Our microscope customers want to clean the specimen chamber and samples of hydrocarbon film without opening the instrument.
We already make the controller. We need the head it drives: a remote RF plasma cleaner head that burns the film off with activated room air.

1. It hangs on one KF40 port (ISO 2861, 55 mm flange) with no other support. Mass 1.5 kg at most.
2. Space round the port: 230 mm out from the port's face, 150 mm above its centreline, 45 mm below it, and 130 mm wide in all, not necessarily centred on the port. The head's own wiring counts; the controller's cables don't.
3. The controller gives 5 to 20 W at 13.56 MHz into 50 ohm (BNC cable), and switched 24 V DC, 0.5 A at most (round 12 mm two-pin plug). It has no tuner. Reflected power must stay under 5% with no adjustment by the user.
4. While the 24 V is on, the head lets in 8 to 15 sccm of room air. Without power it is shut. The microscope's pumps hold 0.4 to 2 mbar during cleaning.
5. Between cleanings it stays on the port at 1e-6 mbar. No paint, grease, zinc or leaded brass on the vacuum side.
6. The plasma chamber's wall may reach 70 °C. A 12 mm test finger must not reach it, nor any live part. Access to live parts needs a tool.
7. Whatever the plasma wears comes out through the port opening with hand tools. The electrical part of the air shut-off can be changed without venting the microscope.
8. Volume is 300 a year. Aim for 900 euros a head, with no more than 5,000 euros of tooling in all.
9. We are an instrument maker with assembly benches and a test room. Our suppliers cover sheet metal, casting, moulding, CNC machining, 3D printing, welding, coating, circuit boards, cable sets and catalogue vacuum parts.

**Design reasoning**

**What the port has to carry and pass**

1. **Loads.** At the limit of 1.5 kg, with the weight taken 0.1 m from the port, the joint sees 1.5 Nm. Across the 55 mm rim that is a pair of 27 N forces, which a KF40 clamp holds on a metal stop. Air pressure on the 47 mm seal circle is 0.1 N/mm² × 1,735 mm² = 173 N; at the stop's 21 mm radius it resists 3.6 Nm. The electrical load is √(20/50) = 0.63 A of RF.

2. **Electrode inside a metal chamber.** The alternative is a coil round a quartz tube. It keeps metal out of the plasma, but needs two seals on glass and an earthed shield round the coil. A 304L chamber is its own shield and carries the head. It is a 41 × 2 mm tube with KF40 flanges, 72 mm face to face. Under 1 bar its hoop stress is 0.1 × 20.5 / 2 = 1 MPa, so stock tube and welding set the wall.

3. **The air valve stands on top.** With its coil it reaches 135 mm from the chamber's axis. Sideways, with 38 mm of block on the other side, that makes 173 mm against 130. Downward it breaks the 45 mm limit. The rear is taken by the electrode's feedthrough. So a KF16 branch points up.

**One block that clamps, carries and conducts**

4. **Split block.** The rear flange needs a clamp, and the guard and electronics need a mount. A bought clamp plus a bracket would do both, but puts another contact in the RF return. A split 6061 block, 76 mm square and 15 mm thick, has the KF groove inside and flat faces for guard and box. The halves stay 1.2 mm apart, and the screws can close 1.1 mm of that before they bottom. That gives 2 × 0.55 × tan 15° = 0.29 mm of axial take-up for thin flanges.

5. **Aluminium for the block and the valve body.** In steel, the block and valve body would add about 0.35 kg to an estimated 1.2 kg and pass the limit.

**Striking at 5 W without burning the insulator**

6. **Perforated electrode.** It is a rolled 5052 screen, 26 mm outside and 50 mm long, with 131 holes of 3 mm. Each hole acts as a small hollow cathode, which should help it strike at low power. The screen stands 5.5 mm from the wall and its screw heads 3.1 mm.

7. **Hub with a skirt.** The skirt shades the ceramic and ends 2 mm from the flange. At 2 mbar that is 0.4 mbar·cm, below air's breakdown minimum of about 0.75, so that gap should stay dark. Over the weld's groove it is 4 mm, or 0.8 mbar·cm, and may glow: the groove must come down from 2 mm to 1 mm, or 0.6 mbar·cm, once the weld's heat at the ceramic is worked out. A disc spring under the nut takes up the hub's extra growth, 11 mm × 10e-6 × 130 K = 0.014 mm.

8. **Match beside the electrode.** In the controller it would need a high-voltage cable. One metre adds about 100 pF, which at an estimated 270 V peak draws 2.3 A. So a pi network sits in a box behind the block, with a short copper strap to the feedthrough. Its coil has 10.5 turns on a 15.8 mm radius, 33.6 mm long: about 2.3 µH. A mica and an air trimmer are set once, through the floor, with the cover on.

**Eleven cubic centimetres of air a minute**

9. **Fixed orifice.** A needle valve can be knocked out of setting. A 0.04 mm ruby orifice has 0.00126 mm²; at 0.2 l/s per mm² and a discharge factor of 0.8 it passes about 12 cm³/min, or 11 sccm. A 5 µm filter protects it.

10. **Own valve round a bought coil.** Low-priced catalogue air valves tend to have leaded brass bodies, which the vacuum side can't accept. A turned 6061 body, a closed 304L guide tube and a 430 core and plunger make the valve. A standard 24 V, 6 W coil slips over the tube, so it changes without breaking the seal. The spring presses with 2.4 N shut and 3 N open. The stroke is 1 mm.

**Keeping fingers out and heat moving**

11. **Guard.** A coated 65 mm tube with 2.5 mm holes surrounds the chamber. Its slot, 22 mm wide, passes the branch's 19 mm neck. The largest opening left beside the neck takes a 9.8 mm ball, less than the test finger.

12. **Box.** A folded chassis hangs the board from its top. A vented cover slides over it from the rear and is held by six screws. The chassis wall against the block stays bare, because it carries the RF return.

**Making 300 a year with little tooling**

- Flanges, branch, hub, valve body, guide tube, core, plunger and guard rim: CNC turned. Seal face and recess are cut in one chucking.
- Chamber tube: sawn, port milled, TIG welded from inside so that no crevice faces the vacuum, then electropolished.
- Block halves: milled, drilled and tapped.
- Electrode, guard, guard foot, chassis, cover and straps: cut flat, then rolled or bent as needed. This needs no press tools. The 1.2 mm box sheet keeps one bend radius.
- Coil former: G10 tube with a turned helical groove that holds the winding's pitch.
- Seat pad: stamped from FKM sheet on a steel-rule die.
- Match coil and valve spring: wound from wire. Match board: FR4, from the board supplier.
- Bought: feedthrough, centring rings, band clamps, solenoid coil and plug, orifice, filter, trimmers, connectors, dust cap and fasteners. At this volume catalogue parts serve the price better than our own.

**Order of assembly**

1. Weld branch and flanges to the tube, and the feedthrough to its flange; clean and leak test.
2. Build the valve and clamp it to the branch.
3. Fit hub, disc spring, nut and screen to the feedthrough.
4. Put ring and feedthrough on the rear flange and close the block round them.
5. Slide the welded guard on from the front and screw it down.
6. Screw the chassis to the block. Fit the board with its RF wires already soldered in, then both straps.
7. Fit jack and socket, solder the RF wires to the jack and plug the socket's wires into the board.
8. Connect the valve lead, snap in its bush and plug it in.
9. Fit the cover, light the plasma and set the trimmers.
10. Cap the outlet.

**Check against the brief**

1. KF40 port: met, 1.5 Nm against 3.6 Nm under vacuum. Mass: an estimated 1.2 kg without the vacuum switch, its relay and the cover over the warm metal; to be weighed with them.
2. Space: met without those parts, to be checked with them. 207 of 230 mm out, 135 of 150 above, 38 of 45 below, about 111 of 130 wide over the hand-formed valve lead. The port's clamp also reaches 5 mm behind the port's face, as any KF clamp must.
3. Connectors and supply: met, BNC jack, 12 mm two-pin socket and 6 W / 24 V = 0.25 A of 0.5 A. Striking at 5 W and reflected power: to be tested.
4. Air: 11 sccm by calculation; to be tested. Shut without power: met, 2.4 N of spring and the air press the pad onto its seat.
5. Materials on the vacuum side: met, with stainless steel, aluminium, nickel alloys, ceramic, ruby and FKM; the O-rings go in dry. Holding 1e-6 mbar: to be tested with helium.
6. Test finger and tool access: met for live parts and the chamber's tube while the head is on its port: openings are at most 6 mm into the box and 9.8 mm into the guard, against 12 mm, and the box is screwed shut. Missed off it: the open outlet admits a finger. The flanges, clamps and block stay bare and will be warm. The wall's 70 °C isn't shown: the heat balance at 20 W has to be worked out. Missed for the flanges, which belong to the 70 °C wall: a removable cover, vented like the guard, must enclose flanges, clamps and block. Its fixing and its split round the valve's neck and lead have to be worked out, and so has its front edge: the port's clamp reaches 5 mm behind the port's face, where the brief gives no room.
7. Service: met for the electrode and the valve's coil. One nut frees hub and screen, which are 30.8 mm over the screw heads and pass the 37 mm bore. The coil lifts off a closed tube. Missed for the rear and branch O-rings, which the oxygen also ages: they don't come out through the port. Metal seals would need stronger clamps and a harder valve flange, so I ask: may these two O-rings be changed on the bench?
8. Price and tooling: not costed; quotes must be set against 900 and 5,000 euros before release. Sheet parts without press tools, turned parts and catalogue items serve them.
9. Suppliers: for parts made to drawing, yours cover all but spring winding and rubber stamping, whose makers must still be found.

**Trade-offs and open points**

- Air stored behind the shut seat enters as a puff, an estimated 0.04 mbar in a 20 litre chamber. It helps ignition, but the valve mustn't be opened at high vacuum. I ask: does your controller keep the 24 V off then?
- The feedthrough's nickel pin is soft; its nuts take 0.5 Nm at most.
- Changing the rear O-ring means removing the valve's plug, guard, cover, outer pin nut and chassis screws first. Removing the board means unsoldering the jack.
- The head has no pressure interlock; it relies on the controller. Off its port, a finger could touch live RF, so it must get its own vacuum switch and relay, which cut the RF unless the chamber is pumped down. Their place and price have to be worked out.

The model below has neither the vacuum switch with its relay nor the cover over the warm metal. Both hold up its release, and so do the weld's groove, the quotes and your answers on the O-rings and the 24 V. The mass and space above are without these parts and must be checked again with them; so must the wall's 70 °C, because the cover slows its cooling.

design.py (build123d, millimetres) builds the pieces and their assembly, and ends with product, the parts list, where each made piece names the folder of its shop programs. Its other words: bodies: what moves as one, the first standing still; joins: how the copies of a body hold; joints: a tree, each at 0 in the pose drawn; after: joints that move first; flexible: thin and springy; stops: copies that meet at the end of a range; springs: their two ends; cables: drawn only; order: each copy with the way it comes from, and how far; show: about six seconds of the product at work; along: threaded on before the wire is fixed; yearly: how many are made in a year; spec: the ratings, loads, sizes and flows of such a product; harnesses: wires and cables with their ends, holds and runs, cut to length. Part 1 of 2:

FILE: design.py
"""Remote RF plasma cleaner head for an electron microscope: KF40 outlet, 20 W at 13.56 MHz, solenoid air bleed."""
from math import asin, copysign, cos, degrees, hypot, radians, sin, tan

from build123d import *


UP = (Align.CENTER, Align.CENTER, Align.MIN)
DOWN = (Align.CENTER, Align.CENTER, Align.MAX)
M2_5, M3, M4, M5 = 2.5, 3, 4, 5
M3_CLEAR, M3_LOOSE, M4_CLEAR = 3.4, 3.8, 4.3
WASHER_T = 0.8
PITCH = {M3: 0.5, M4: 0.7, M5: 0.8}

# KF flanges, ISO 2861: outside, centring recess, neck, bore
KF40, KF16 = (55, 41.2, 44, 37), (30, 17.2, 19, 16)
KF_RIM, KF_RECESS, KF_WEB, KF_CORD, KF_SLOPE = 3, 2.5, 3.9, 5, tan(radians(15))

# Split block: the rear KF40 clamp, which carries guard and box
BLOCK, BLOCK_T, BLOCK_CORNER, BLOCK_EDGE = 76, 15, 1.2, 0.3
BLOCK_GAP = 1.2
BLOCK_BORE, GROOVE_ROOT = 47, 59  # KF40 clamp groove
MOUTH_W, MOUTH_H, MOUTH_R = 56, 12, 6.5
BOLT_OFFSET, COUNTERBORE_D, COUNTERBORE_DEPTH, BOLT_THREAD = 32.5, 8, 15, 12.5
GUARD_SCREW, GUARD_THREAD = (17, 32.5), 4.6  # across and up from the axis
BOX_SCREW = (30, 15)  # all four lie below the board, where a key reaches them
AXIS_Z = BLOCK / 2

# Plasma chamber
CHAMBER_L, BRANCH_X, BRANCH_JOINT = 72, -18, 44.5
TUBE_D, FLANGE_L, SOCKET, WELD_PLAY = 41, 10, 4, 0.1
TUBE_L = CHAMBER_L - 2 * (FLANGE_L - SOCKET)
REAR_FACE = (BLOCK_T - KF_WEB) / 2
FRONT_FACE = REAR_FACE - CHAMBER_L
PORT_AT = BRANCH_X - FRONT_FACE - (FLANGE_L - SOCKET)  # along the tube
BRANCH_REACH = BRANCH_JOINT - KF_WEB / 2  # flange face to the chamber's axis

# RF feedthrough and screen electrode
FEED_T, SLEEVE_D, CERAMIC_D, PIN_D, PIN_COLLAR, PIN_COLLAR_T = 7, 12, 10, 4, 8, 2
WELD_LIP, TREPAN_D, TREPAN_DEPTH = 13.5, 18, 2
CERAMIC_IN, CERAMIC_OUT, PIN_IN, PIN_OUT = 6, 16, 25, 24  # from the flange's face
HUB_SEAT, DARK_GAP = CERAMIC_IN + PIN_COLLAR_T, 2
HUB_D, HUB_L, SKIRT_BORE, GAS_VENT = 23.8, 11, 13, 1.5
HUB_WASHER_D, HUB_WASHER_BORE, HUB_WASHER_T = 8, 4.2, 0.45  # DIN 2093 A 8 as fitted, its nut a fifth of a turn past touch
SKIRT_L = HUB_SEAT + KF_RECESS - DARK_GAP
HUB_VENT, HUB_SCREWS = (0, 7.5), [(90, 3.5), (270, 3.5)]  # angle and height
SCREEN_D, SCREEN_T, SCREEN_L, SCREEN_SEAM = 24, 1, 50, 4  # inside; the open seam in degrees
SCREEN_HOLE, SCREEN_ROUND, SCREEN_RINGS, SCREEN_PITCH, SCREEN_FIRST = 3, 16, 9, 4.1, 13.5

# Perforated guard, its rim and its foot
GUARD_D, GUARD_L, GUARD_T, SLOT_W, SEAM_BAND = 65, 58.5, 1, 22, 7
RIM_L, RIM_R, RIM_BORE, RIM_SPIGOT = 1.7, 1.5, 57, 2  # the guard's rounded front edge is a turned ring
VENT_D, GUARD_ROUND, GUARD_RINGS, GUARD_PITCH, GUARD_FIRST = 2.5, 42, 13, 4.15, 4.2
SHEET, BEND_R = 1.2, 1.2
FOOT, FOOT_R = 73, 2
SLOT_AT = -BRANCH_X

# Match box; x runs from the block's rear face. Its cover needs a tool; the controller switches the RF and interlocks it on pressure
BOX_L, BOX_W, BOX_H, COVER_H, COVER_START, CORNER_GAP = 110, 76, 72, 71, 1.4, 0.2
RELIEF = SHEET / 2  # the cover's two lower corners stay open
FOLD = SHEET + BEND_R
END_GAP, COVER_PLAY = 0.4, 0.3  # between chassis and cover, for two coats of powder and the bends
CHASSIS_L, CHASSIS_W, SILL_Z = BOX_L - SHEET - END_GAP, BOX_W - 2 * (SHEET + COVER_PLAY), SHEET + COVER_PLAY
END_WALL = BOX_W - 2 * (SHEET + CORNER_GAP)
FRONT_WALL = BOX_H - SILL_Z
SILL, SILL_SCREWS, COUNTERSINK = 14, [(8.5, 27), (8.5, -27)], 5.5  # ISO 15065 for M2.5
LIP, PANEL, TAB_L, TAB, FEED_HOLE, CLINCH_HOLE = 13, 38, 20, 40, 46, 4.2
COVER_SCREWS_X, COVER_SCREW_Z = (15, 96), 64.3
VENT_X, VENT_Z, VENT_PITCH, VENT_RISE, VENT_ROWS, VENT_COLUMNS = 22, 11, 4.6, 4, 13, 6
POSTS, POST_L = [(27.5, -28), (27.5, 28), (83, 28), (102, -28)], 10
JACK_Y, JACK_HOLE, JACK_FLAT, JACK_THREAD, JACK_TAIL, TAG_T, TAG_L = -16, 9.7, 4.05, 9, 15, 0.5, 10
TAG_W, TAG_EAR, TAG_EYE = 3.5, 6, 1.5
SOCKET_Y, SOCKET_HOLE, SOCKET_FLATS, SOCKET_TAIL, SOCKET_PINS, PANEL_Z, PLUG_ROOM = 24, 12.2, 11.2, 10, 5.4, 46, 18
BUSH_X, BUSH_Z, BUSH_HOLE, BUSH_FLATS, BUSH_TAIL, NOTCH_W, TUNING_HOLE = 12, 41, 10, 9, 8.4, 15, 6

# Pi match: mica trimmer across the input, 1 nF DC block, 2.2 uH coil, air trimmer and 27 pF across the electrode. Both trimmers' screws are earthed.
# It matches 0.75 to 7 kilohm; at 20 W the electrode has 270 V peak lit and 810 V at most dark.
# x and y run as in the box
BOARD_X, BOARD_L, BOARD_W, BOARD_T, BOARD_R, BOARD_HOLE = 22, 84, 66, 1.6, 2, 3.2
BOARD_FACE = BOX_H - SHEET - POST_L - BOARD_T
FORMER_D, FORMER_BORE, FORMER_L, FORMER_X, FORMER_Y, FORMER_END, SPACER_L = 32, 20, 50, 34, -12, 4, 6
FORMER_ROOT, FORMER_GROOVE, FORMER_FLAT, FORMER_FLAT_L = 30, 1.8, 14.5, 7.5
FORMER_DROP = SPACER_L + FORMER_FLAT
FORMER_SCREWS = [(FORMER_X + at, FORMER_Y) for at in (FORMER_END, FORMER_L - FORMER_END)]
WIRE, COIL_PITCH, COIL_TURNS, COIL_LEG, COIL_HOLE = 1.6, 3.2, 10.5, 23.5, 2
COIL_R, COIL_START = (FORMER_ROOT + WIRE) / 2, (FORMER_L - COIL_PITCH * COIL_TURNS) / 2
COIL_X = FORMER_X + COIL_START
COIL_PADS = [(COIL_X, FORMER_Y - COIL_R), (COIL_X + COIL_PITCH * COIL_TURNS, FORMER_Y + COIL_R)]
TRIMMERS, TRIMMER_PINS, PIN_HOLE = [(58, 20), (94, 1)], 16, 1.2  # air, mica
VANES, VANE_R, VANE_T, VANE_GAP = 19, 10, 0.4, 0.8
RF_PADS, WIRE_PITCH = (88, -18), 4.6
SUPPLY_HEADER, VALVE_HEADER, HEADER_PITCH = (80, 15), (38.5, 18.5), 2.5  # JST XA, 3 and 2 ways
RF_TERMINAL = (28, 0)
STRAP_T, STRAP_R, STRAP_W, NUT_T = 0.5, 1, 10, 3.2
STRAP_X = (KF_WEB - BLOCK_T) / 2 + CERAMIC_OUT + NUT_T
RF_STRAP = (RF_TERMINAL[0] - STRAP_X, BOARD_FACE - AXIS_Z, M4_CLEAR)  # reach, drop, lower hole
GROUND_STRAP = (POSTS[1][0] - SHEET, BOARD_FACE - AXIS_Z - BOX_SCREW[1], M3_CLEAR, BOX_SCREW[0] - POSTS[1][1])

# Air valve; z runs from its KF16 face
VALVE_Z = AXIS_Z + BRANCH_JOINT + KF_WEB / 2
BODY_D, BODY_Z, BODY_H, NECK_D, COLLAR_H, BODY_EDGE = 38, 21, 40, 18, 6.5, 0.4
INLET_Z, INLET_FACE, INLET_SPOT, TIE_PITCH = 28.5, 18.4, 9, 23
INLET_THREAD, INLET_SEAT, INLET_BORE, INLET_CONE = 8.7, 10, 1.5, tan(radians(20))
TIE_THREAD, THROAT_D, THROAT_L = 6.5, 10, 22
SEAT_Z, SEAT_BORE, SEAT_D, MOAT_D, MOAT_DEPTH = 27.5, 2, 3, 11.2, 1.5
ROOM_D, SEAL_D, SEAL_CORD, SEAL_DEPTH = 13, 17.2, 1.5, 1.15
GUIDE_D, GUIDE_BORE, GUIDE_SPIGOT, SPANNER_HOLE, SPANNER_CIRCLE, SPANNER_DEPTH = 11.6, 10, 3, 2.5, 16.5, 3
GUIDE_THREAD, GUIDE_PITCH, GUIDE_FLANGE_T, THREAD_EDGE = 22, 1, 6, 0.6  # M22 x 1, on the air side of the O-ring
REGISTER, UNDERCUT_D, UNDERCUT_W = 6.5, 22.4, 2
PLUNGER_D, PLUNGER_L, STROKE, PLAY, EDGE = 9.8, 29, 1, 0.1, 0.3
PAD_D, PAD_T, PAD_DENT = 7, 2, 0.2  # FKM of 60 Shore A, dented by 3 N of spring and air
PAD_POCKET, PAD_MOUTH, PAD_LIP, PAD_GROOVE = 2.4, 5.5, 0.6, 7.3
SPRING_D, SPRING_WIRE, SPRING_FREE, SPRING_HOLE, SPRING_POCKET = 5, 0.5, 17, 5.5, 12
CORE_L, CORE_SPIGOT, CORE_HOLE, CORE_HOLE_DEPTH = 32, 4, 7, 3
GUIDE_Z = BODY_H - REGISTER - GUIDE_SPIGOT
PLUNGER_Z = SEAT_Z - PAD_DENT + PAD_T - PAD_POCKET
CORE_Z = PLUNGER_Z + PLUNGER_L + STROKE
GUIDE_L = CORE_Z + CORE_SPIGOT - GUIDE_Z
SPRING_L = SPRING_POCKET + STROKE

# Solenoid coil and plug, EN 175301-803 form A; z runs from the valve body's top
SOLENOID, SOLENOID_H, SOLENOID_BORE, LID_H, LID_LEDGE, YOKE_D = 31, 44.5, 12, 4.3, 0.5, 16
FIELD, FIELD_T = [(-10, SOLENOID_H), (-8, 23), (13.5, 23), (13.5, SOLENOID_H)], 0.3  # raised on both sides of the moulding
PLUG, PLUG_L, PLUG_Z, BOSS, BOSS_L, GASKET_T, BLADES = 27.5, 28.5, 29.5, 29, 3.5, 1.5, 18
GLAND_AT, GLAND_D, GLAND_L, GLAND_THREAD, GLAND_NECK, GLAND_NUT, LEAD_D = 19.5, 17, 12, 13, 2.5, 5, 4.8
GLAND_SCREW, GLAND_SEAL, GLAND_BORE, GLAND_MOUTH_R, LEAD_IN = 5, 6, 9.5, 1, 22  # the rubber seal grips the lead, which bends in the nut's wide mouth
PLUG_GROOVES, PLUG_GROOVE_W = (10.5, 17.5, 24.5), 3
PLUG_X = SOLENOID / 2 + BOSS_L + GASKET_T
FILTER_D, FILTER_L, FILTER_STUB = 8, 10.5, 4
ORIFICE_AT, ORIFICE_THREAD, ORIFICE_SOCKET, ORIFICE_BORE, ORIFICE_LAND = 4.5, 3, 2, 0.04, 0.05

# Wiring: 20 W into 50 ohm, and 6 W at 24 V
RF_AMPS, VALVE_AMPS = 0.63, 0.25
LEAD_WAY = [[20, 1.5, 118.5], [12, 9.5, 109], [1, 25, 97], [-6.5, 41, 82], [-5, 58, 65], [9, 66, 49.5], [22, 57.5, 42.5]]  # formed by hand behind the filter and round the block
CORES_WAY, PIGTAIL_WAY = [46, 19, 36], [99, 21, 37]  # slack below the board, clear of both tuning holes
JACKET_END = 12  # from the chassis's outside: the jacket runs right through the bush

# Pressed KF clamps: flange, bore, half the span over the ears, bolt from the axis, bolt length, bolt head, length of the hinge strap
CLAMP40, CLAMP16 = (KF40[0], 46, 21, 36, 50, 9.5, 24), (KF16[0], 22, 10, 21, 30, 7.5, 20)
CLAMP_T, CLAMP_ROOM, HINGE_W, HINGE_R, SQUARE_NECK, CLAMP40_TURN, CAP_SPIGOT = 0.8, 0.5, 5, 3, 2, 3, 2


def tap_drill(d):
    return d - PITCH[d]


def kf_outline(size):
    """A KF flange's half section from its bore to its neck; the face lies on z = 0."""
    od, recess, neck, bore = (d / 2 for d in size)
    return [(bore, KF_RECESS), (recess, KF_RECESS), (recess, 0), (od, 0), (od, KF_RIM), (neck, KF_RIM + KF_SLOPE * (od - neck))]


def groove_half(flange_d, r):
    """Half the width of a KF clamp's groove at radius r."""
    return KF_WEB / 2 + KF_RIM + KF_SLOPE * (flange_d / 2 - r)


def inlet_seat(d):
    """Radius and height of the orifice's cone seat at diameter d, from the inlet's face."""
    return d / 2, -INLET_SEAT - INLET_CONE * (tap_drill(M5) - d) / 2


def turned(*outline):
    """A half section (r, z), revolved about Z."""
    with BuildPart() as part:
        with BuildSketch(Plane.XZ):
            Polygon(*outline, align=None)
        revolve(axis=Axis.Z)
    return part.part


def radial(angle, z, r):
    """A place on a cylinder about Z that looks outward."""
    return Rot(0, 0, angle) * Location((r, 0, z), (0, 90, 0))


def fold(width, height, t=SHEET, r=BEND_R):
    """A bend that starts at x = 0 on a sheet lying on z = 0, and its upright leg."""
    with BuildPart() as part:
        with BuildSketch(Plane.XZ):
            with Locations((0, r + t)):
                Circle(r + t)
                Circle(r, mode=Mode.SUBTRACT)
                Rectangle(r + t, r + t, align=(Align.MIN, Align.MAX), mode=Mode.INTERSECT)
            with Locations((r, r + t)):
                Rectangle(t, height - r - t, align=Align.MIN)
        extrude(amount=width / 2, both=True)
    return part.part


def flatted(d, *flats):
    """A circle with flats at these heights, which keep a part from turning in its hole."""
    with BuildSketch() as shape:
        Circle(d / 2)
        with Locations(*[(0, y + copysign(d / 2, y)) for y in flats]):
            Rectangle(d, d, mode=Mode.SUBTRACT)
    return shape.sketch


def staggered(count, rings, first, pitch):
    """Angles and heights of staggered holes round a shell; none lies on the seam at 0 degrees."""
    return [(360 / count * (k + ring % 2 / 2), first + ring * pitch) for ring in range(rings) for k in range(1 - ring % 2, count)]


def guard_holes():
    """The guard's holes, less those that the branch's slot and the plain band along the seam take."""
    def stays(angle, z):
        across = radians(min(angle, 360 - angle)) * (GUARD_D - GUARD_T) / 2
        return across > SLOT_W / 2 if z < SLOT_AT else across > SEAM_BAND / 2 and hypot(across, z - SLOT_AT) > (SLOT_W + VENT_D) / 2 + GUARD_T
    return [hole for hole in staggered(GUARD_ROUND, GUARD_RINGS, GUARD_FIRST, GUARD_PITCH) if stays(*hole)]


def screen_holes():
    return [(a, z) for a, z in staggered(SCREEN_ROUND, SCREEN_RINGS, SCREEN_FIRST, SCREEN_PITCH) if min(a, 360 - a) > 180 / SCREEN_ROUND]


def both(a, b):
    """Four places, mirrored about both axes."""
    return [(i * a, j * b) for i in (1, -1) for j in (1, -1)]


# ---- Vacuum chamber

def make_chamber_tube():
    with BuildPart() as tube:
        Cylinder(TUBE_D / 2, TUBE_L, align=UP)
        Cylinder(KF40[3] / 2, TUBE_L, align=UP, mode=Mode.SUBTRACT)
        with Locations(radial(0, PORT_AT, 0)):
            Cylinder((KF16[2] + WELD_PLAY) / 2, TUBE_D, align=UP, mode=Mode.SUBTRACT)
    return tube.part


def make_chamber_flange():
    """KF40 socket-weld flange."""
    with BuildPart() as flange:
        add(turned(*kf_outline(KF40), (KF40[2] / 2, FLANGE_L), (KF40[3] / 2, FLANGE_L)))
        with Locations((0, 0, FLANGE_L)):
            Hole((TUBE_D + WELD_PLAY) / 2, SOCKET)
    return flange.part


def make_branch():
    """KF16 stub, coped flush with the chamber's bore."""
    with BuildPart() as branch:
        add(turned(*kf_outline(KF16), (KF16[2] / 2, BRANCH_REACH), (KF16[3] / 2, BRANCH_REACH)))
        with Locations((0, 0, BRANCH_REACH)):
            Cylinder(KF40[3] / 2, KF16[0], rotation=(0, 90, 0), mode=Mode.SUBTRACT)
    return branch.part


def make_feedthrough_flange():
    """KF40 blank, bored for the feedthrough's sleeve; a thin lip keeps the weld's heat and shrinkage from the ceramic."""
    bore = SLEEVE_D + WELD_PLAY
    with BuildPart() as flange:
        add(turned(*kf_outline((*KF40[:3], bore)), (KF40[2] / 2, FEED_T), (bore / 2, FEED_T)))
        add(make_sleeve(TREPAN_D, WELD_LIP, TREPAN_DEPTH, KF_RECESS), mode=Mode.SUBTRACT)
    return flange.part


def make_electrode_hub():
    """It seats on the pin's collar at z = 0; its skirt shades the ceramic and leaves a gap to the flange too narrow to glow."""
    with BuildPart() as hub:
        Cylinder(HUB_D / 2, HUB_L, align=UP)
        Cylinder(HUB_D / 2, SKIRT_L, align=DOWN)
        chamfer(hub.edges().filter_by(GeomType.CIRCLE), EDGE)
        Cylinder(SKIRT_BORE / 2, SKIRT_L, align=DOWN, mode=Mode.SUBTRACT)
        Hole(M4_CLEAR / 2)
        with Locations(*[radial(*at, 0) for at in HUB_SCREWS]):  # tapped into the vented bore, so that no gas is trapped
            Cylinder(M3 / 2, HUB_D, align=UP, mode=Mode.SUBTRACT)
        with Locations(radial(*HUB_VENT, 0)):
            Cylinder(GAS_VENT / 2, HUB_D, align=UP, mode=Mode.SUBTRACT)
    return hub.part


def make_electrode():
    """Rolled screen with an open seam; each hole is a hollow cathode."""
    with BuildPart() as screen:
        with BuildSketch(Plane.XZ.rotated((0, 0, SCREEN_SEAM / 2))):
            with Locations((SCREEN_D / 2, 0)):
                Rectangle(SCREEN_T, SCREEN_L, align=Align.MIN)
        revolve(axis=Axis.Z, revolution_arc=360 - SCREEN_SEAM)
        with Locations(*[radial(*hole, SCREEN_D / 2) for hole in screen_holes()]):
            Cylinder(SCREEN_HOLE / 2, 3 * SCREEN_T, mode=Mode.SUBTRACT)
        with Locations(*[radial(*at, SCREEN_D / 2) for at in HUB_SCREWS]):
            Cylinder(M3_CLEAR / 2, 3 * SCREEN_T, mode=Mode.SUBTRACT)
    return screen.part


# ---- Split block and guard

def block_half():
    """Half of the KF40 clamp block, on the +y side of the split; the guard sits on z = 0."""
    with BuildPart() as half:
        with BuildSketch() as outline:
            with Locations((0, BLOCK_GAP / 2)):
                Rectangle(BLOCK, (BLOCK - BLOCK_GAP) / 2, align=(Align.CENTER, Align.MIN))
            chamfer(outline.vertices().group_by(Axis.Y)[-1], BLOCK_CORNER)
        extrude(amount=BLOCK_T)
        chamfer(half.edges().filter_by(Plane.XY), BLOCK_EDGE)
        Hole(BLOCK_BORE / 2)
        with BuildSketch():
            RectangleRounded(MOUTH_W, 2 * MOUTH_H, MOUTH_R)
        extrude(amount=BLOCK_T, mode=Mode.SUBTRACT)
        flank = [(d / 2, groove_half(KF40[0], d / 2)) for d in (KF40[2], GROOVE_ROOT)]
        with Locations((0, 0, BLOCK_T / 2)):
            add(turned(*flank, *[(r, -z) for r, z in reversed(flank)]), mode=Mode.SUBTRACT)
        with Locations(*[(side * GUARD_SCREW[1], GUARD_SCREW[0]) for side in (1, -1)]):
            Cylinder(M3 / 2, GUARD_THREAD, align=UP, mode=Mode.SUBTRACT)
        with Locations(*[(side * BOX_SCREW[1], BOX_SCREW[0]) for side in (1, -1)]):
            Hole(M3 / 2)
    return half.part


def make_block_front():
    with BuildPart() as half:
        add(block_half())
        with Locations(*[Location((side * BOLT_OFFSET, BLOCK / 2, BLOCK_T / 2), (-90, 0, 0)) for side in (1, -1)]):
            CounterBoreHole(M4_CLEAR / 2, COUNTERBORE_D / 2, COUNTERBORE_DEPTH)
    return half.part


def make_block_rear():
    with BuildPart() as half:
        add(block_half())
        with Locations(*[Location((side * BOLT_OFFSET, BLOCK_GAP / 2, BLOCK_T / 2), (90, 0, 0)) for side in (1, -1)]):
            Hole(M4 / 2, BOLT_THREAD)
    return half.part


def make_guard():
    """Rolled from punched sheet; the welded seam and the branch's slot lie toward +x."""
    with BuildPart() as guard:
        Cylinder(GUARD_D / 2, GUARD_L, align=UP)
        Hole(GUARD_D / 2 - GUARD_T)
        with BuildSketch(Plane.YZ):
            SlotCenterToCenter(2 * SLOT_AT, SLOT_W, rotation=90)
        extrude(amount=GUARD_D, mode=Mode.SUBTRACT)
        with Locations(*[radial(*hole, GUARD_D / 2) for hole in guard_holes()]):
            Cylinder(VENT_D / 2, 3 * GUARD_T, mode=Mode.SUBTRACT)
    return guard.part


def make_guard_rim():
    with BuildPart() as rim:
        Cylinder(GUARD_D / 2, RIM_L, align=UP)
        fillet(rim.edges().sort_by(Axis.Z)[-1], RIM_R)
        Cylinder((GUARD_D - WELD_PLAY) / 2 - GUARD_T, RIM_SPIGOT, align=DOWN)
        Hole(RIM_BORE / 2)
    return rim.part


def make_guard_foot():
    """The guard stands in its bore and is welded from the block's side, away from the holes and screw heads."""
    with BuildPart() as foot:
        with BuildSketch():
            RectangleRounded(FOOT, FOOT, FOOT_R)
            Circle((GUARD_D + WELD_PLAY) / 2, mode=Mode.SUBTRACT)
            Rectangle(FOOT, SLOT_W, align=(Align.MIN, Align.CENTER), mode=Mode.SUBTRACT)
            with Locations(*both(*GUARD_SCREW[::-1])):
                Circle(M3_LOOSE / 2, mode=Mode.SUBTRACT)
        extrude(amount=SHEET)
    return foot.part


# ---- Match box

def make_chassis():
    """The box's top, with a connector panel, two lips and a wall to the block, whose sill takes the cover's floor.
    The wall is bare on both faces: it carries the RF return from the ground strap to the block. So are the lands round the other screws and the jack."""
    length, width = CHASSIS_L - 2 * FOLD, CHASSIS_W - 2 * FOLD
    with BuildPart() as chassis:
        with Locations(Location((CHASSIS_L / 2, 0, BOX_H), (180, 0, 0))):
            Box(length, width, SHEET, align=UP)
            for angle, reach, span, height in ((0, length, width, PANEL), (180, length, width, FRONT_WALL / 2), (90, width, length, LIP), (270, width, length, LIP)):
                add(Rot(0, 0, angle) * Pos(reach / 2, 0) * fold(span, height))
        with Locations((FOLD, 0, SILL_Z)):
            Box(SILL - FOLD, width, SHEET, align=(Align.MIN, Align.CENTER, Align.MIN))
            add(fold(width, FRONT_WALL / 2), rotation=(0, 0, 180))
        with Locations((SHEET / 2, 0, BOX_H - FRONT_WALL / 2)):
            Box(SHEET, CHASSIS_W, FRONT_WALL - 2 * (FOLD + RELIEF))
        with Locations(*[(x, y, SILL_Z + SHEET) for x, y in SILL_SCREWS]):
            Hole(CLINCH_HOLE / 2, SHEET)
        with Locations((FOLD, CHASSIS_W / 2, BOX_H - TAB)):
            Box(TAB_L, SHEET, TAB - LIP, align=(Align.MIN, Align.MAX, Align.MIN))
        with Locations(*[(x, y, BOX_H) for x, y in POSTS]):
            Hole(M3_CLEAR / 2, SHEET)
        with BuildSketch(Plane.YZ):
            with Locations((0, AXIS_Z)):
                Circle(FEED_HOLE / 2)
                with Locations(*both(*BOX_SCREW)):
                    Circle(M3_LOOSE / 2)
        extrude(amount=SHEET, mode=Mode.SUBTRACT)
        with BuildSketch(Plane.YZ.offset(CHASSIS_L)):
            with Locations((JACK_Y, PANEL_Z)):
                add(flatted(JACK_HOLE, -JACK_FLAT))
            with Locations((SOCKET_Y, PANEL_Z)):
                add(flatted(SOCKET_HOLE, SOCKET_FLATS / 2, -SOCKET_FLATS / 2))
        extrude(amount=-SHEET, mode=Mode.SUBTRACT)
        with BuildSketch(Plane.XZ):
            with Locations((BUSH_X, BUSH_Z)):
                add(flatted(BUSH_HOLE, BUSH_FLATS / 2, -BUSH_FLATS / 2))
            with Locations(*[(x, COVER_SCREW_Z) for x in COVER_SCREWS_X]):
                Circle(CLINCH_HOLE / 2)
        extrude(amount=BOX_W, both=True, mode=Mode.SUBTRACT)
    return chassis.part


def make_cover():
    """Floor, two vented sides and the end wall."""
    length, width = BOX_L - FOLD - COVER_START, BOX_W - 2 * FOLD
    with BuildPart() as cover:
        with Locations((COVER_START + length / 2, 0)):
            Box(length, width, SHEET, align=UP)
            for angle, reach, span in ((0, length, width), (90, width, length), (270, width, length)):
                add(Rot(0, 0, angle) * Pos(reach / 2, 0) * fold(span, COVER_H))
        with BuildSketch(Plane.XY.offset(COVER_H)):  # closed corners
            with Locations((BOX_L, 0)):
                Rectangle(SHEET, END_WALL, align=(Align.MAX, Align.CENTER))
                with GridLocations(0, BOX_W - SHEET, 1, 2):
                    Rectangle(FOLD, SHEET, align=(Align.MAX, Align.CENTER))
        extrude(amount=FOLD + RELIEF - COVER_H)
        with BuildSketch(Plane.XZ):
            with Locations(*[(VENT_X + VENT_PITCH * (k + row % 2 / 2), VENT_Z + VENT_RISE * row) for row in range(VENT_ROWS) for k in range(VENT_COLUMNS - row % 2)]):
                Circle(VENT_D / 2)
            with Locations(*[(x, COVER_SCREW_Z) for x in COVER_SCREWS_X]):
                Circle(M3_LOOSE / 2)
        extrude(amount=BOX_W, both=True, mode=Mode.SUBTRACT)
        with BuildSketch(Plane.XZ):
            with Locations((0, BUSH_Z)):
                SlotCenterToCenter(2 * BUSH_X, NOTCH_W)
        extrude(amount=-BOX_W, mode=Mode.SUBTRACT)
        with Locations(*[Location((BOX_L, y, PANEL_Z), (0, 90, 0)) for y in (JACK_Y, SOCKET_Y)]):
            Hole(PLUG_ROOM / 2, SHEET)
        with Locations(*TRIMMERS):
            Hole(TUNING_HOLE / 2)
        with Locations(*[Location(at, (180, 0, 0)) for at in SILL_SCREWS]):
            CounterSinkHole(M3_LOOSE / 2, COUNTERSINK / 2, SHEET, counter_sink_angle=90)
    return cover.part


def make_board():
    """It hangs parts down, so its y is the box's -y."""
    holes = [(BOARD_HOLE, POSTS + FORMER_SCREWS), (CLINCH_HOLE, [RF_TERMINAL]), (COIL_HOLE, COIL_PADS),
             (PIN_HOLE, [(x, y + side * TRIMMER_PINS / 2) for x, y in TRIMMERS for side in (1, -1)])]
    with BuildPart() as board:
        with BuildSketch():
            with Locations((BOARD_X + BOARD_L / 2, 0)):
                RectangleRounded(BOARD_L, BOARD_W, BOARD_R)
            for d, places in holes:
                with Locations(*[(x, -y) for x, y in places]):
                    Circle(d / 2, mode=Mode.SUBTRACT)
        extrude(amount=BOARD_T)
    return board.part


def make_coil_former():
    """A helical groove keeps the coil's pitch; a flat at each end sits on a spacer."""
    with BuildPart() as former:
        Cylinder(FORMER_D / 2, FORMER_L, align=UP)
        Hole(FORMER_BORE / 2)
        with BuildLine() as path:
            Helix(COIL_PITCH, COIL_PITCH, FORMER_D / 2)
        with BuildSketch(Plane.XZ):
            with Locations((FORMER_D / 2, 0)):
                Rectangle(FORMER_D - FORMER_ROOT, FORMER_GROOVE)
        turn = sweep(path=path.line, is_frenet=True, mode=Mode.PRIVATE)
        for k in range(-1, round(FORMER_L / COIL_PITCH)):
            add(Pos(0, 0, COIL_START % COIL_PITCH + k * COIL_PITCH) * turn, mode=Mode.SUBTRACT)
        with Locations(*[radial(270, z, FORMER_FLAT) for z in (0, FORMER_L)]):
            Box(2 * FORMER_FLAT_L, FORMER_D, FORMER_D, align=UP, mode=Mode.SUBTRACT)
        with Locations(*[radial(270, z, 0) for z in (FORMER_END, FORMER_L - FORMER_END)]):
            Cylinder(M3 / 2, FORMER_D, align=UP, mode=Mode.SUBTRACT)
    return former.part


def make_match_coil():
    with BuildPart() as coil:
        with BuildLine() as path:
            turn = Helix(COIL_PITCH, COIL_PITCH / 2, COIL_R)
        with BuildSketch(Plane(turn @ 0, z_dir=(0, 1, 0))) as wire:
            Circle(WIRE / 2)
        half_turn = sweep(path=path.line, is_frenet=True, mode=Mode.PRIVATE)
        steps = [Location((0, 0, k * COIL_PITCH / 2), (0, 0, 180 * k)) for k in range(round(2 * COIL_TURNS) + 1)]
        with Locations(*steps[:-1]):
            add(half_turn)
        extrude(wire.sketch, -COIL_LEG)
        extrude(steps[-1] * wire.sketch, COIL_LEG)
    return coil.part


def strap(reach, drop, hole, offset=0):
    """A copper angle: one leg lies on z = 0, the other stands on x = 0."""
    corner = STRAP_T + STRAP_R
    with BuildPart() as part:
        with Locations((corner, 0)):
            Box(reach + STRAP_W / 2 - corner, STRAP_W, STRAP_T, align=(Align.MIN, Align.CENTER, Align.MIN))
            add(fold(STRAP_W, drop + STRAP_W / 2, STRAP_T, STRAP_R), rotation=(0, 0, 180))
        with Locations((reach, offset / 2)):
            Hole(M3_CLEAR / 2)
        with Locations(Location((0, -offset / 2, drop), (0, 90, 0))):
            Hole(hole / 2)
    return part.part


def make_rf_strap():
    return strap(*RF_STRAP)


def make_ground_strap():
    return strap(*GROUND_STRAP)


# ---- Air valve

def make_valve_body():
    """KF16 outlet below, M5 inlet toward +x, raised seat, and the guide tube's thread on top.
    The room between orifice and seat is a gas ballast: its puff, a tenth of the working pressure in a 20 litre chamber, helps the plasma to strike."""
    collar, neck = KF16[2] / 2, NECK_D / 2
    with BuildPart() as body:
        add(turned((0, KF_RECESS), *kf_outline(KF16)[1:], (collar, COLLAR_H), (neck, COLLAR_H + collar - neck), (neck, BODY_Z), (0, BODY_Z)))
        with Locations((0, 0, BODY_Z)):
            Cylinder(BODY_D / 2, BODY_H - BODY_Z, align=UP)
        chamfer(body.edges().filter_by(GeomType.CIRCLE).group_by(SortBy.RADIUS)[-1], BODY_EDGE)
        Cylinder(THROAT_D / 2, THROAT_L, align=UP, mode=Mode.SUBTRACT)
        Hole(SEAT_BORE / 2)
        with Locations((0, 0, BODY_H)):
            Hole(GUIDE_THREAD / 2, REGISTER)
            Hole(SEAL_D / 2, REGISTER + SEAL_DEPTH)
            Hole(ROOM_D / 2, BODY_H - SEAT_Z)
            with GridLocations(TIE_PITCH, TIE_PITCH, 2, 2):
                Hole(M3 / 2, TIE_THREAD)
        with Locations((0, 0, BODY_H - REGISTER)):
            Cylinder(UNDERCUT_D / 2, UNDERCUT_W, align=UP, mode=Mode.SUBTRACT)
        with BuildSketch(Plane.XY.offset(SEAT_Z)):
            Circle(MOAT_D / 2)
            Circle(SEAT_D / 2, mode=Mode.SUBTRACT)
        extrude(amount=-MOAT_DEPTH, mode=Mode.SUBTRACT)
        with Locations(radial(0, INLET_Z, INLET_FACE)):
            Cylinder(INLET_SPOT / 2, BODY_D, align=UP, mode=Mode.SUBTRACT)
            Hole(M5 / 2, INLET_THREAD)
            add(turned((0, 0), (tap_drill(M5) / 2, 0), inlet_seat(tap_drill(M5)), inlet_seat(0)), mode=Mode.SUBTRACT)
            Hole(INLET_BORE / 2, INLET_FACE - MOAT_D / 2)
    return body.part


def make_guide_tube():
    """A pin spanner screws its flange down onto the body, over the O-ring; it stays there when the coil comes off."""
    with BuildPart() as tube:
        with Locations((0, 0, GUIDE_SPIGOT)):
            Cylinder(GUIDE_THREAD / 2, GUIDE_FLANGE_T, align=UP)
        chamfer(tube.edges().filter_by(GeomType.CIRCLE), THREAD_EDGE)
        Cylinder(GUIDE_D / 2, GUIDE_L, align=UP)
        Cylinder((ROOM_D - PLAY) / 2, GUIDE_SPIGOT, align=UP)
        ends = tube.edges().filter_by(GeomType.CIRCLE).sort_by(Axis.Z)
        chamfer([ends[0], ends[-1]], EDGE)  # lead-in, and the groove of the core's weld, which is dressed flush
        Hole(GUIDE_BORE / 2)
        with Locations((0, 0, GUIDE_SPIGOT + GUIDE_FLANGE_T)), PolarLocations(SPANNER_CIRCLE / 2, 2):
            Hole(SPANNER_HOLE / 2, SPANNER_DEPTH)
    return tube.part


def make_core():
    """The fixed pole, which shuts the guide tube and stops the plunger."""
    with BuildPart() as core:
        Cylinder((GUIDE_BORE - PLAY) / 2, CORE_SPIGOT, align=UP)
        with Locations((0, 0, CORE_SPIGOT)):
            Cylinder(GUIDE_D / 2, CORE_L - CORE_SPIGOT, align=UP)
        rims = core.edges().filter_by(GeomType.CIRCLE)
        chamfer([rims.sort_by(Axis.Z)[0], *rims.group_by(SortBy.RADIUS)[-1]], EDGE)
        with Locations((0, 0, CORE_L)):
            Hole(CORE_HOLE / 2, CORE_HOLE_DEPTH)
    return core.part


def make_plunger():
    """The pad is pushed in past a lip; the pockets of pad and spring are vented."""
    with BuildPart() as plunger:
        Cylinder(PLUNGER_D / 2, PLUNGER_L, align=UP)
        chamfer(plunger.edges().filter_by(GeomType.CIRCLE), EDGE)
        Cylinder(PAD_MOUTH / 2, PAD_POCKET, align=UP, mode=Mode.SUBTRACT)
        with Locations((0, 0, PAD_LIP)):
            Cylinder(PAD_GROOVE / 2, PAD_POCKET - PAD_LIP, align=UP, mode=Mode.SUBTRACT)
        with Locations((0, 0, PLUNGER_L)):
            Hole(SPRING_HOLE / 2, SPRING_POCKET)
            Hole(GAS_VENT / 2)
        with Locations(radial(0, PLUNGER_L - SPRING_POCKET + GAS_VENT, 0)):
            Hole(GAS_VENT / 2)
    return plunger.part


def make_seat_pad():
    with BuildPart() as pad:
        Cylinder(PAD_D / 2, PAD_T, align=UP)
    return pad.part


def make_valve_spring():
    """The coil spring's envelope; it presses with 2.4 N shut and 3 N open."""
    return make_sleeve(SPRING_D, SPRING_D - 2 * SPRING_WIRE, SPRING_L)


# ---- Bought parts

def make_sleeve(d, bore, length, start=0):
    with BuildPart() as sleeve:
        with BuildSketch(Plane.XY.offset(start)):
            Circle(d / 2)
            Circle(bore / 2, mode=Mode.SUBTRACT)
        extrude(amount=length)
    return sleeve.part


def make_nut(flats, d, height, start=0):
    with BuildPart() as nut:
        with BuildSketch(Plane.XY.offset(start)):
            RegularPolygon(flats / 2, 6, major_radius=False)
            Circle(d / 2, mode=Mode.SUBTRACT)
        extrude(amount=height)
    return nut.part


def make_pan_screw(length):
    """ISO 7045 M3."""
    with BuildPart() as screw:
        Cylinder(2.8, 2.4, align=UP)
        fillet(screw.edges().sort_by(Axis.Z)[-1], 1.4)
        with Locations((0, 0, 1)), PolarLocations(0, 2, angular_range=180):
            Box(3, 0.7, 2, align=UP, mode=Mode.SUBTRACT)
        Cylinder(M3 / 2, length, align=DOWN)
    return screw.part


def make_socket_screw(d, length):
    """ISO 4762."""
    with BuildPart() as screw:
        Cylinder(0.75 * d + 0.5, d, align=UP)
        with BuildSketch(Plane.XY.offset(d)):
            RegularPolygon(d / 4 + 0.5, 6, major_radius=False)
        extrude(amount=-d / 2, mode=Mode.SUBTRACT)
        Cylinder(d / 2, length, align=DOWN)
    return screw.part


def make_sunk_screw():
    """ISO 7046 M2.5 x 5."""
    with BuildPart() as screw:
        add(turned((0, 0), (2.35, 0), (2.35, -0.4), (M2_5 / 2, -1.5), (M2_5 / 2, -5), (0, -5)))
        with PolarLocations(0, 2, angular_range=180):
            Box(2.4, 0.6, 2, mode=Mode.SUBTRACT)
    return screw.part


def make_clinch_nut(d):
    return turned((d / 2, -0.9), (2.1, -0.9), (2.1, 0), (3.15, 0), (3.15, 1.5), (d / 2, 1.5))


def make_terminal_nut():
    return turned((1.5, -1.4), (2.05, -1.4), (2.05, 0), (3, 0), (3, 2), (1.5, 2))


def make_o_ring():
    with BuildPart() as ring:
        Torus((ROOM_D + SEAL_CORD) / 2, SEAL_CORD / 2)
    return ring.part


def make_centring_ring(size):
    lip = size[1] - 0.2
    with BuildPart() as ring:
        Cylinder(lip / 2, 8)
        Cylinder(lip / 2 + 0.5, KF_WEB)
        Hole(lip / 2 - 0.5)
    return ring.part


def make_centring_seal(size):
    """The O-ring at its free size; the faces squeeze it to the ring's web."""
    with BuildPart() as seal:
        Torus(size[1] / 2 + 0.4 + KF_CORD / 2, KF_CORD / 2)
    return seal.part


def make_dust_cap():
    """As thick as a centring ring and a KF40 flange, so that the clamp holds it."""
    od, recess, neck, _ = (d / 2 for d in KF40)
    top = KF_WEB + kf_outline(KF40)[-1][1]
    return turned((0, -CAP_SPIGOT), (recess - PLAY, -CAP_SPIGOT), (recess - PLAY, 0), (od, 0), (od, KF_WEB + KF_RIM), (neck, top), (neck - 3, top), (neck - 3, 0), (0, 0))


def on_ear(size, side=1):
    """Where a clamp's bolt passes an ear."""
    _, _, ear, bolt, *_ = size
    return Location((bolt, side * ear, 0), (-90 * side, 0, 0))


def make_clamp(size):
    """A pressed V band: its ears toward +x, and toward -x a narrow strap that bends to open it."""
    flange, bore, ear, bolt, _, _, strap_length = size
    root = flange / 2 + CLAMP_ROOM
    top, tip = root + CLAMP_T, bolt + 5.5

    def vee(r0, r1, grow):
        with BuildSketch() as section:
            Polygon(*[(r, side * (groove_half(flange, r) + grow)) for r, side in ((r0, -1), (r1, -1), (r1, 1), (r0, 1))], align=None)
            fillet(section.vertices().group_by(Axis.X)[-1], grow + CLAMP_ROOM)
        return section.sketch

    outer, inner = vee(bore / 2, top, CLAMP_T), vee(bore / 4, root, 0)
    along_ear, start = Plane((0, ear - top, 0), (0, 1, 0), (1, 0, 0)), degrees(asin((ear - CLAMP_T) / top))
    with BuildPart() as clamp:
        revolve(Rot(0, 0, start) * (Plane.XZ * outer), Axis.Z, 180 - start)
        extrude(along_ear * outer, tip)
        extrude(along_ear * inner, tip, mode=Mode.SUBTRACT)
        revolve(Plane.XZ * inner, Axis.Z, mode=Mode.SUBTRACT)
        Hole(bore / 2)
        with Locations(Location((tip, ear - CLAMP_T - 1, 0), (0, 0, -45))):
            Box(top, top, top, align=(Align.MIN, Align.CENTER, Align.CENTER), mode=Mode.SUBTRACT)
        mirror(about=Plane.XZ)
        with BuildSketch(Plane.YZ):
            with GridLocations(0, HINGE_W + top, 1, 2):
                RectangleRounded(strap_length, top, HINGE_R)
        extrude(amount=-flange, mode=Mode.SUBTRACT)
        with Locations(on_ear(size), on_ear(size, -1)):
            Box(M4_CLEAR, M4_CLEAR, 3 * CLAMP_T, mode=Mode.SUBTRACT)
    return clamp.part


def make_clamp_bolt(size):
    """A coach bolt: its square neck keeps it from turning."""
    *_, length, head, _ = size
    with BuildPart() as screw:
        with BuildSketch(Plane.XZ):
            Ellipse(head / 2, 2.2)
            Rectangle(head, head, align=Align.MIN, mode=Mode.INTERSECT)
            Rectangle(M4 / 2, length, align=(Align.MIN, Align.MAX))
        revolve(axis=Axis.Z)
        Box(M4 + PLAY, M4 + PLAY, SQUARE_NECK, align=DOWN)
    return screw.part


def make_feedthrough_sleeve():
    """Its shoulder sets its depth; it is brazed to the ceramic only beyond that, away from the weld."""
    r, top = SLEEVE_D / 2, FEED_T + 1
    return turned((r - 0.5, KF_RECESS), (r, KF_RECESS), (r, FEED_T), (r + 1, FEED_T), (r + 1, top), (r, top), (r, top + 3),
                  (CERAMIC_D / 2, top + 3), (CERAMIC_D / 2, top), (r - 0.5, top))


def make_feedthrough_pin():
    """An M4 stud at each end, and a collar on the vacuum side. The nickel is soft from the braze: its nuts take 0.5 Nm at most."""
    with BuildPart() as pin:
        with Locations((0, 0, -PIN_IN)):
            Cylinder(PIN_D / 2, PIN_IN + PIN_OUT, align=UP)
        with Locations((0, 0, -HUB_SEAT)):
            Cylinder(PIN_COLLAR / 2, PIN_COLLAR_T, align=UP)
    return pin.part


def blades():
    """Form A: two poles and earth round the centre screw."""
    with BuildSketch() as sketch:
        with PolarLocations(BLADES / 2, 3, angular_range=270):
            Rectangle(0.8, 6)
    return sketch.sketch


def make_solenoid():
    side = Plane.YZ.offset(SOLENOID / 2).shift_origin((SOLENOID / 2, 0, PLUG_Z))
    with BuildPart() as coil:
        with BuildSketch():
            RectangleRounded(SOLENOID, SOLENOID, 2)
        extrude(amount=SOLENOID_H)
        with BuildSketch(Plane.XZ):
            Polygon(*FIELD, align=None)
        extrude(amount=SOLENOID / 2 + FIELD_T, both=True)
        with BuildSketch(side):
            RectangleRounded(BOSS, BOSS, 2.5)
        extrude(amount=BOSS_L)
        with BuildSketch(side.offset(BOSS_L)):
            add(blades())
        extrude(amount=11)
        with Locations(side.offset(BOSS_L)):
            Hole(M3 / 2, 7)
        Hole(SOLENOID_BORE / 2)
        with GridLocations(TIE_PITCH, TIE_PITCH, 2, 2):
            Hole(M3_CLEAR / 2)
    return coil.part


def make_solenoid_lid():
    with BuildPart() as lid:
        with BuildSketch(Plane.XY.offset(SOLENOID_H)):
            RectangleRounded(SOLENOID, SOLENOID, 2)
        extrude(amount=LID_H)
        fillet(lid.edges().group_by(Axis.Z)[-1], 1)
        with BuildSketch(Plane.XY.offset(SOLENOID_H + LID_LEDGE)):
            with GridLocations(SOLENOID, SOLENOID, 2, 2):
                RectangleRounded(17, 17, 3.5)
        extrude(amount=LID_H, mode=Mode.SUBTRACT)
        with Locations((0, 0, SOLENOID_H + LID_H)):
            Hole(YOKE_D / 2)
            with GridLocations(TIE_PITCH, TIE_PITCH, 2, 2):
                Hole(M3_CLEAR / 2)
    return lid.part


def make_plug_gasket():
    with BuildPart() as gasket:
        with BuildSketch(Plane.YZ):
            RectangleRounded(BOSS, BOSS, 2.5)
            add(blades(), mode=Mode.SUBTRACT)
            Circle(M3_CLEAR / 2, mode=Mode.SUBTRACT)
        extrude(amount=-GASKET_T)
    return gasket.part


def make_plug():
    with BuildPart() as plug:
        with BuildSketch(Plane.YZ):
            RectangleRounded(PLUG, PLUG, 3)
        extrude(amount=PLUG_L)
        fillet(plug.edges().group_by(Axis.X)[-1], 2)
        with BuildSketch(*[Plane.YZ.offset(x) for x in PLUG_GROOVES]):
            Rectangle(BOSS, BOSS)
            RectangleRounded(PLUG - 1, PLUG - 1, 2.5, mode=Mode.SUBTRACT)
        extrude(amount=PLUG_GROOVE_W, mode=Mode.SUBTRACT)
        with Locations((17, 0, PLUG / 2)):  # label field
            Box(15, 12, 2, mode=Mode.SUBTRACT)
        with Locations((GLAND_AT, 0, 1 - PLUG / 2)):
            Cylinder(GLAND_D / 2, GLAND_L + 1, align=DOWN)
        with Locations((GLAND_AT, 0, -PLUG / 2 - GLAND_L)):
            Cylinder(GLAND_THREAD / 2, GLAND_SCREW + GLAND_SEAL, align=UP, mode=Mode.SUBTRACT)
            Cylinder(LEAD_D / 2, LEAD_IN, align=UP, mode=Mode.SUBTRACT)
        with BuildSketch(Plane.YZ):
            add(blades())
        extrude(amount=10, mode=Mode.SUBTRACT)
        with Locations(Plane.YZ.offset(PLUG_L)):
            CounterBoreHole(M3_CLEAR / 2, 3.5, 4)
    return plug.part


def make_gland_nut():
    with BuildPart() as nut:
        add(make_nut(GLAND_D - 1.5, GLAND_BORE, GLAND_NUT, -GLAND_NECK - GLAND_NUT))
        Sphere(hypot(GLAND_D / 2 - 0.5, GLAND_NECK + GLAND_NUT), mode=Mode.INTERSECT)
        add(make_sleeve(GLAND_THREAD, GLAND_BORE, GLAND_NECK + GLAND_SCREW, -GLAND_NECK))
        fillet(nut.faces().sort_by(Axis.Z)[0].inner_wires().edges(), GLAND_MOUTH_R)
    return nut.part


def make_filter():
    """A porous stainless cup on an M5 stub; its pores are an eighth of the orifice."""
    with BuildPart() as cup:
        Cylinder(FILTER_D / 2, FILTER_L, align=UP)
        Cylinder(M5 / 2, FILTER_STUB, align=DOWN)
        with Locations((0, 0, FILTER_L - 2)):
            Cylinder(1.5, FILTER_L + FILTER_STUB, align=DOWN, mode=Mode.SUBTRACT)
        with Locations((0, 0, FILTER_L)), PolarLocations(1, 5):
            Hole(0.4, 2)
    return cup.part


def make_orifice():
    """Its sharp-edged jewel passes about 11 sccm from the room into vacuum; a 2.5 mm key draws its nose tight on the cone seat."""
    nose, shoulder = tap_drill(M5) - 0.4, -ORIFICE_AT - ORIFICE_THREAD
    with BuildPart() as insert:
        add(turned(inlet_seat(2), inlet_seat(nose), (nose / 2, shoulder), (M5 / 2, shoulder), (M5 / 2, -ORIFICE_AT),
                   (ORIFICE_BORE / 2, -ORIFICE_AT), (ORIFICE_BORE / 2, -ORIFICE_AT - ORIFICE_SOCKET - ORIFICE_LAND), (1, shoulder)))
        with BuildSketch(Plane.XY.offset(-ORIFICE_AT)):
            RegularPolygon(1.25, 6, major_radius=False)
        extrude(amount=-ORIFICE_SOCKET, mode=Mode.SUBTRACT)
    return insert.part


def trimmer_base(length, width, height):
    with BuildPart() as base:
        Box(length, width, height, align=UP)
        with GridLocations(0, TRIMMER_PINS, 1, 2):
            Cylinder(0.5, BOARD_T + 1.5, align=DOWN)
    return base.part


def make_trimmer():
    """Ceramic base, stator vanes on two posts, and the half-meshed rotor on a slotted shaft that stays by friction."""
    levels = [(0, 0, 5 + k * (VANE_T + VANE_GAP)) for k in range(VANES)]
    with BuildPart() as trimmer:
        add(trimmer_base(24, 24, 4))
        with Locations(*levels[::2]):
            Box(2 * VANE_R, VANE_R + 2, VANE_T, align=(Align.CENTER, Align.MIN, Align.MIN))
            Cylinder(2.5 + VANE_GAP, VANE_T, align=UP, mode=Mode.SUBTRACT)
        with Locations(*[(side * (VANE_R - 1.5), VANE_R + 0.5) for side in (1, -1)]):
            Cylinder(1, levels[-1][2] + 1, align=UP)
        with Locations(*levels[1::2]):
            Cylinder(VANE_R, VANE_T, 180, rotation=(0, 0, 90), align=(Align.CENTER, Align.MIN, Align.MIN))
        Cylinder(2.5, 32, align=UP)
        with Locations((0, 0, 32)):
            Box(5, 0.8, 3, mode=Mode.SUBTRACT)
    return trimmer.part

def make_mica_trimmer():
    """Its screw presses a stack of springy plates and mica, which keeps it set."""
    with BuildPart() as trimmer:
        add(trimmer_base(16, 20, 4))
        Box(13, 13, 8, align=UP)
        Cylinder(3, 10, align=UP)
        with Locations((0, 0, 10)):
            Box(6, 0.8, 2, mode=Mode.SUBTRACT)
    return trimmer.part


def make_jack():
    """BNC bulkhead jack; its flange sits on the panel's face, z = 0."""
    with BuildPart() as jack:
        add(turned((0, -JACK_TAIL), (1, -JACK_TAIL), (1, -JACK_THREAD), (4.75, -JACK_THREAD), (4.75, 0), (6.3, 0), (6.3, 2), (4.8, 2), (4.8, 13),
                   (4.1, 13), (4.1, 7), (1, 7), (1, 11), (0, 11)))
        with Locations(*[radial(angle, 9, 4.3) for angle in (0, 180)]):
            Cylinder(1, 1.1, align=UP)
        with Locations((PLAY - JACK_FLAT, 0, 0)):
            Box(2, JACK_HOLE, JACK_THREAD, align=(Align.MAX, Align.CENTER, Align.MAX), mode=Mode.SUBTRACT)
    return jack.part


def make_jack_tag():
    """Its ear stands off the panel, toward the chassis's open side, where an iron reaches it."""
    with BuildPart() as tag:
        with BuildSketch():
            Circle(6.5)
            Rectangle(TAG_L, TAG_W, align=(Align.MIN, Align.CENTER))
            Circle(JACK_HOLE / 2, mode=Mode.SUBTRACT)
        extrude(amount=-TAG_T)
        add(Location((TAG_L, 0, 0), (180, 0, 0)) * fold(TAG_W, TAG_EAR, TAG_T, TAG_T))
        with Locations(radial(0, TAG_W / 2 - TAG_EAR, TAG_L)):
            Hole(TAG_EYE / 2)
    return tag.part


def make_socket():
    """12 mm round panel socket with two pins, and two flats against turning; the panel's back lies on z = 0."""
    with BuildPart() as socket:
        add(turned((0, -6.5), (6, -6.5), (6, -2), (7.5, -2), (7.5, 0), (6, 0), (6, 9.5), (4.8, 9.5), (4.8, 1), (0, 1)))
        with GridLocations(SOCKET_FLATS - 2 * PLAY + 2, 0, 2, 1):
            Box(2, SOCKET_HOLE, 9.5, align=UP, mode=Mode.SUBTRACT)
        with Locations((0, 0, -SOCKET_TAIL)), GridLocations(0, SOCKET_PINS, 1, 2):
            Cylinder(0.5, 17.5, align=UP)
    return socket.part


def make_bush():
    """Its two halves close on the lead's jacket and snap into the chassis, after the lead's housing has passed the hole."""
    with BuildPart() as bush:
        add(turned((0, -BUSH_TAIL), (4.1, -BUSH_TAIL), (5.4, -SHEET - PLAY), (0, -SHEET - PLAY)))
        Cylinder(BUSH_HOLE / 2 - PLAY, SHEET + PLAY, align=DOWN)
        Box(2 * BUSH_HOLE, BUSH_FLATS - 2 * PLAY, 2 * BUSH_HOLE, mode=Mode.INTERSECT)
        Cylinder(6.5, 5.6, align=UP)
        Hole(LEAD_D / 2)
    return bush.part


if __name__ == "__main__":
    def rearward(x, y=0, z=AXIS_Z):
        """A piece's z along +x, its x upward."""
        return Plane((x, y, z), (0, 0, 1), (1, 0, 0)).location

    def forward(x, y=0, z=AXIS_Z):
        return Plane((x, y, z), (0, 0, 1), (-1, 0, 0)).location

    def sideways(side, x, y, z):
        return Location((x, side * y, z), (-90 * side, 0, 0))

    def hung(x, y, below=0):
        """On the board's parts side, looking down."""
        return box * Location((x, y, BOARD_FACE - below), (180, 0, 0))

    box, valve = Pos(BLOCK_T, 0, 0), Pos(BRANCH_X, 0, VALVE_Z)
    feed, hub = rearward(REAR_FACE + KF_WEB), forward(REAR_FACE + KF_WEB - HUB_SEAT)
    side_joint, solenoid = Location((BRANCH_X, 0, AXIS_Z + BRANCH_JOINT), (0, 0, 90)), valve * Pos(0, 0, BODY_H)
    plug, inlet = solenoid * Pos(PLUG_X, 0, PLUG_Z), valve * radial(0, INLET_Z, INLET_FACE)
    gland = plug * Pos(GLAND_AT, 0, -PLUG / 2 - GLAND_L)
    front_clamp = rearward(FRONT_FACE - KF_WEB / 2) * Rot(0, 0, 90 - CLAMP40_TURN) * Rot(180, 0, 0)
    jack, socket = box * rearward(CHASSIS_L, JACK_Y, PANEL_Z), box * rearward(CHASSIS_L - SHEET, SOCKET_Y, PANEL_Z)
    former_z = BOARD_FACE - FORMER_DROP
    cover_screws = [(side, x) for side in (-1, 1) for x in COVER_SCREWS_X]
    box_screws = [(SHEET + STRAP_T * (at == BOX_SCREW), at[0], AXIS_Z + at[1]) for at in both(*BOX_SCREW)]  # the first holds the ground strap
    flange, pan6, washer = make_chamber_flange(), make_pan_screw(6), make_sleeve(6.2, 3.1, WASHER_T)
    clinch, sill_nut = make_clinch_nut(M3), make_clinch_nut(M2_5)
    pan5, pan12, pan50, sunk = make_pan_screw(5), make_pan_screw(12), make_pan_screw(50), make_sunk_screw()
    cap10, cap35 = make_socket_screw(M3, 10), make_socket_screw(M4, 35)
    nut, standoff, spacer = make_nut(7, M4, NUT_T), make_nut(5.5, M3, POST_L), make_sleeve(6, 3.2, SPACER_L)
    assembly = Compound(children=[
        rearward(0) * make_block_front(),  # Block front-1
        rearward(0) * Rot(0, 0, 180) * make_block_rear(),  # Block rear-1
        *[sideways(-1, BLOCK_T / 2, BLOCK / 2 - COUNTERBORE_DEPTH, AXIS_Z + side * BOLT_OFFSET) * cap35 for side in (1, -1)],  # Block screw
        rearward(FRONT_FACE + FLANGE_L - SOCKET) * make_chamber_tube(),  # Chamber tube-1
        rearward(FRONT_FACE) * flange,  # Chamber flange-1
        forward(REAR_FACE) * flange,  # Chamber flange-2
        Location((BRANCH_X, 0, AXIS_Z + BRANCH_REACH), (180, 0, 0)) * make_branch(),  # Branch-1
        rearward(BLOCK_T / 2) * make_centring_ring(KF40),  # KF40 ring-1
        rearward(BLOCK_T / 2) * make_centring_seal(KF40),  # KF40 seal-1
        feed * make_feedthrough_flange(),  # Feedthrough flange-1
        feed * make_feedthrough_sleeve(),  # Feedthrough sleeve-1
        feed * make_sleeve(CERAMIC_D, PIN_D, CERAMIC_IN + CERAMIC_OUT, -CERAMIC_IN),  # Feedthrough insulator-1
        feed * make_feedthrough_pin(),  # Feedthrough pin-1
        *[box * rearward(x) * nut for x in (STRAP_X - NUT_T, STRAP_X + STRAP_T)],  # Pin nut
        hub * make_electrode_hub(),  # Electrode hub-1
        hub * make_sleeve(HUB_WASHER_D, HUB_WASHER_BORE, HUB_WASHER_T, HUB_L),  # Hub spring washer-1
        hub * Pos(0, 0, HUB_L + HUB_WASHER_T) * nut,  # Pin nut-3
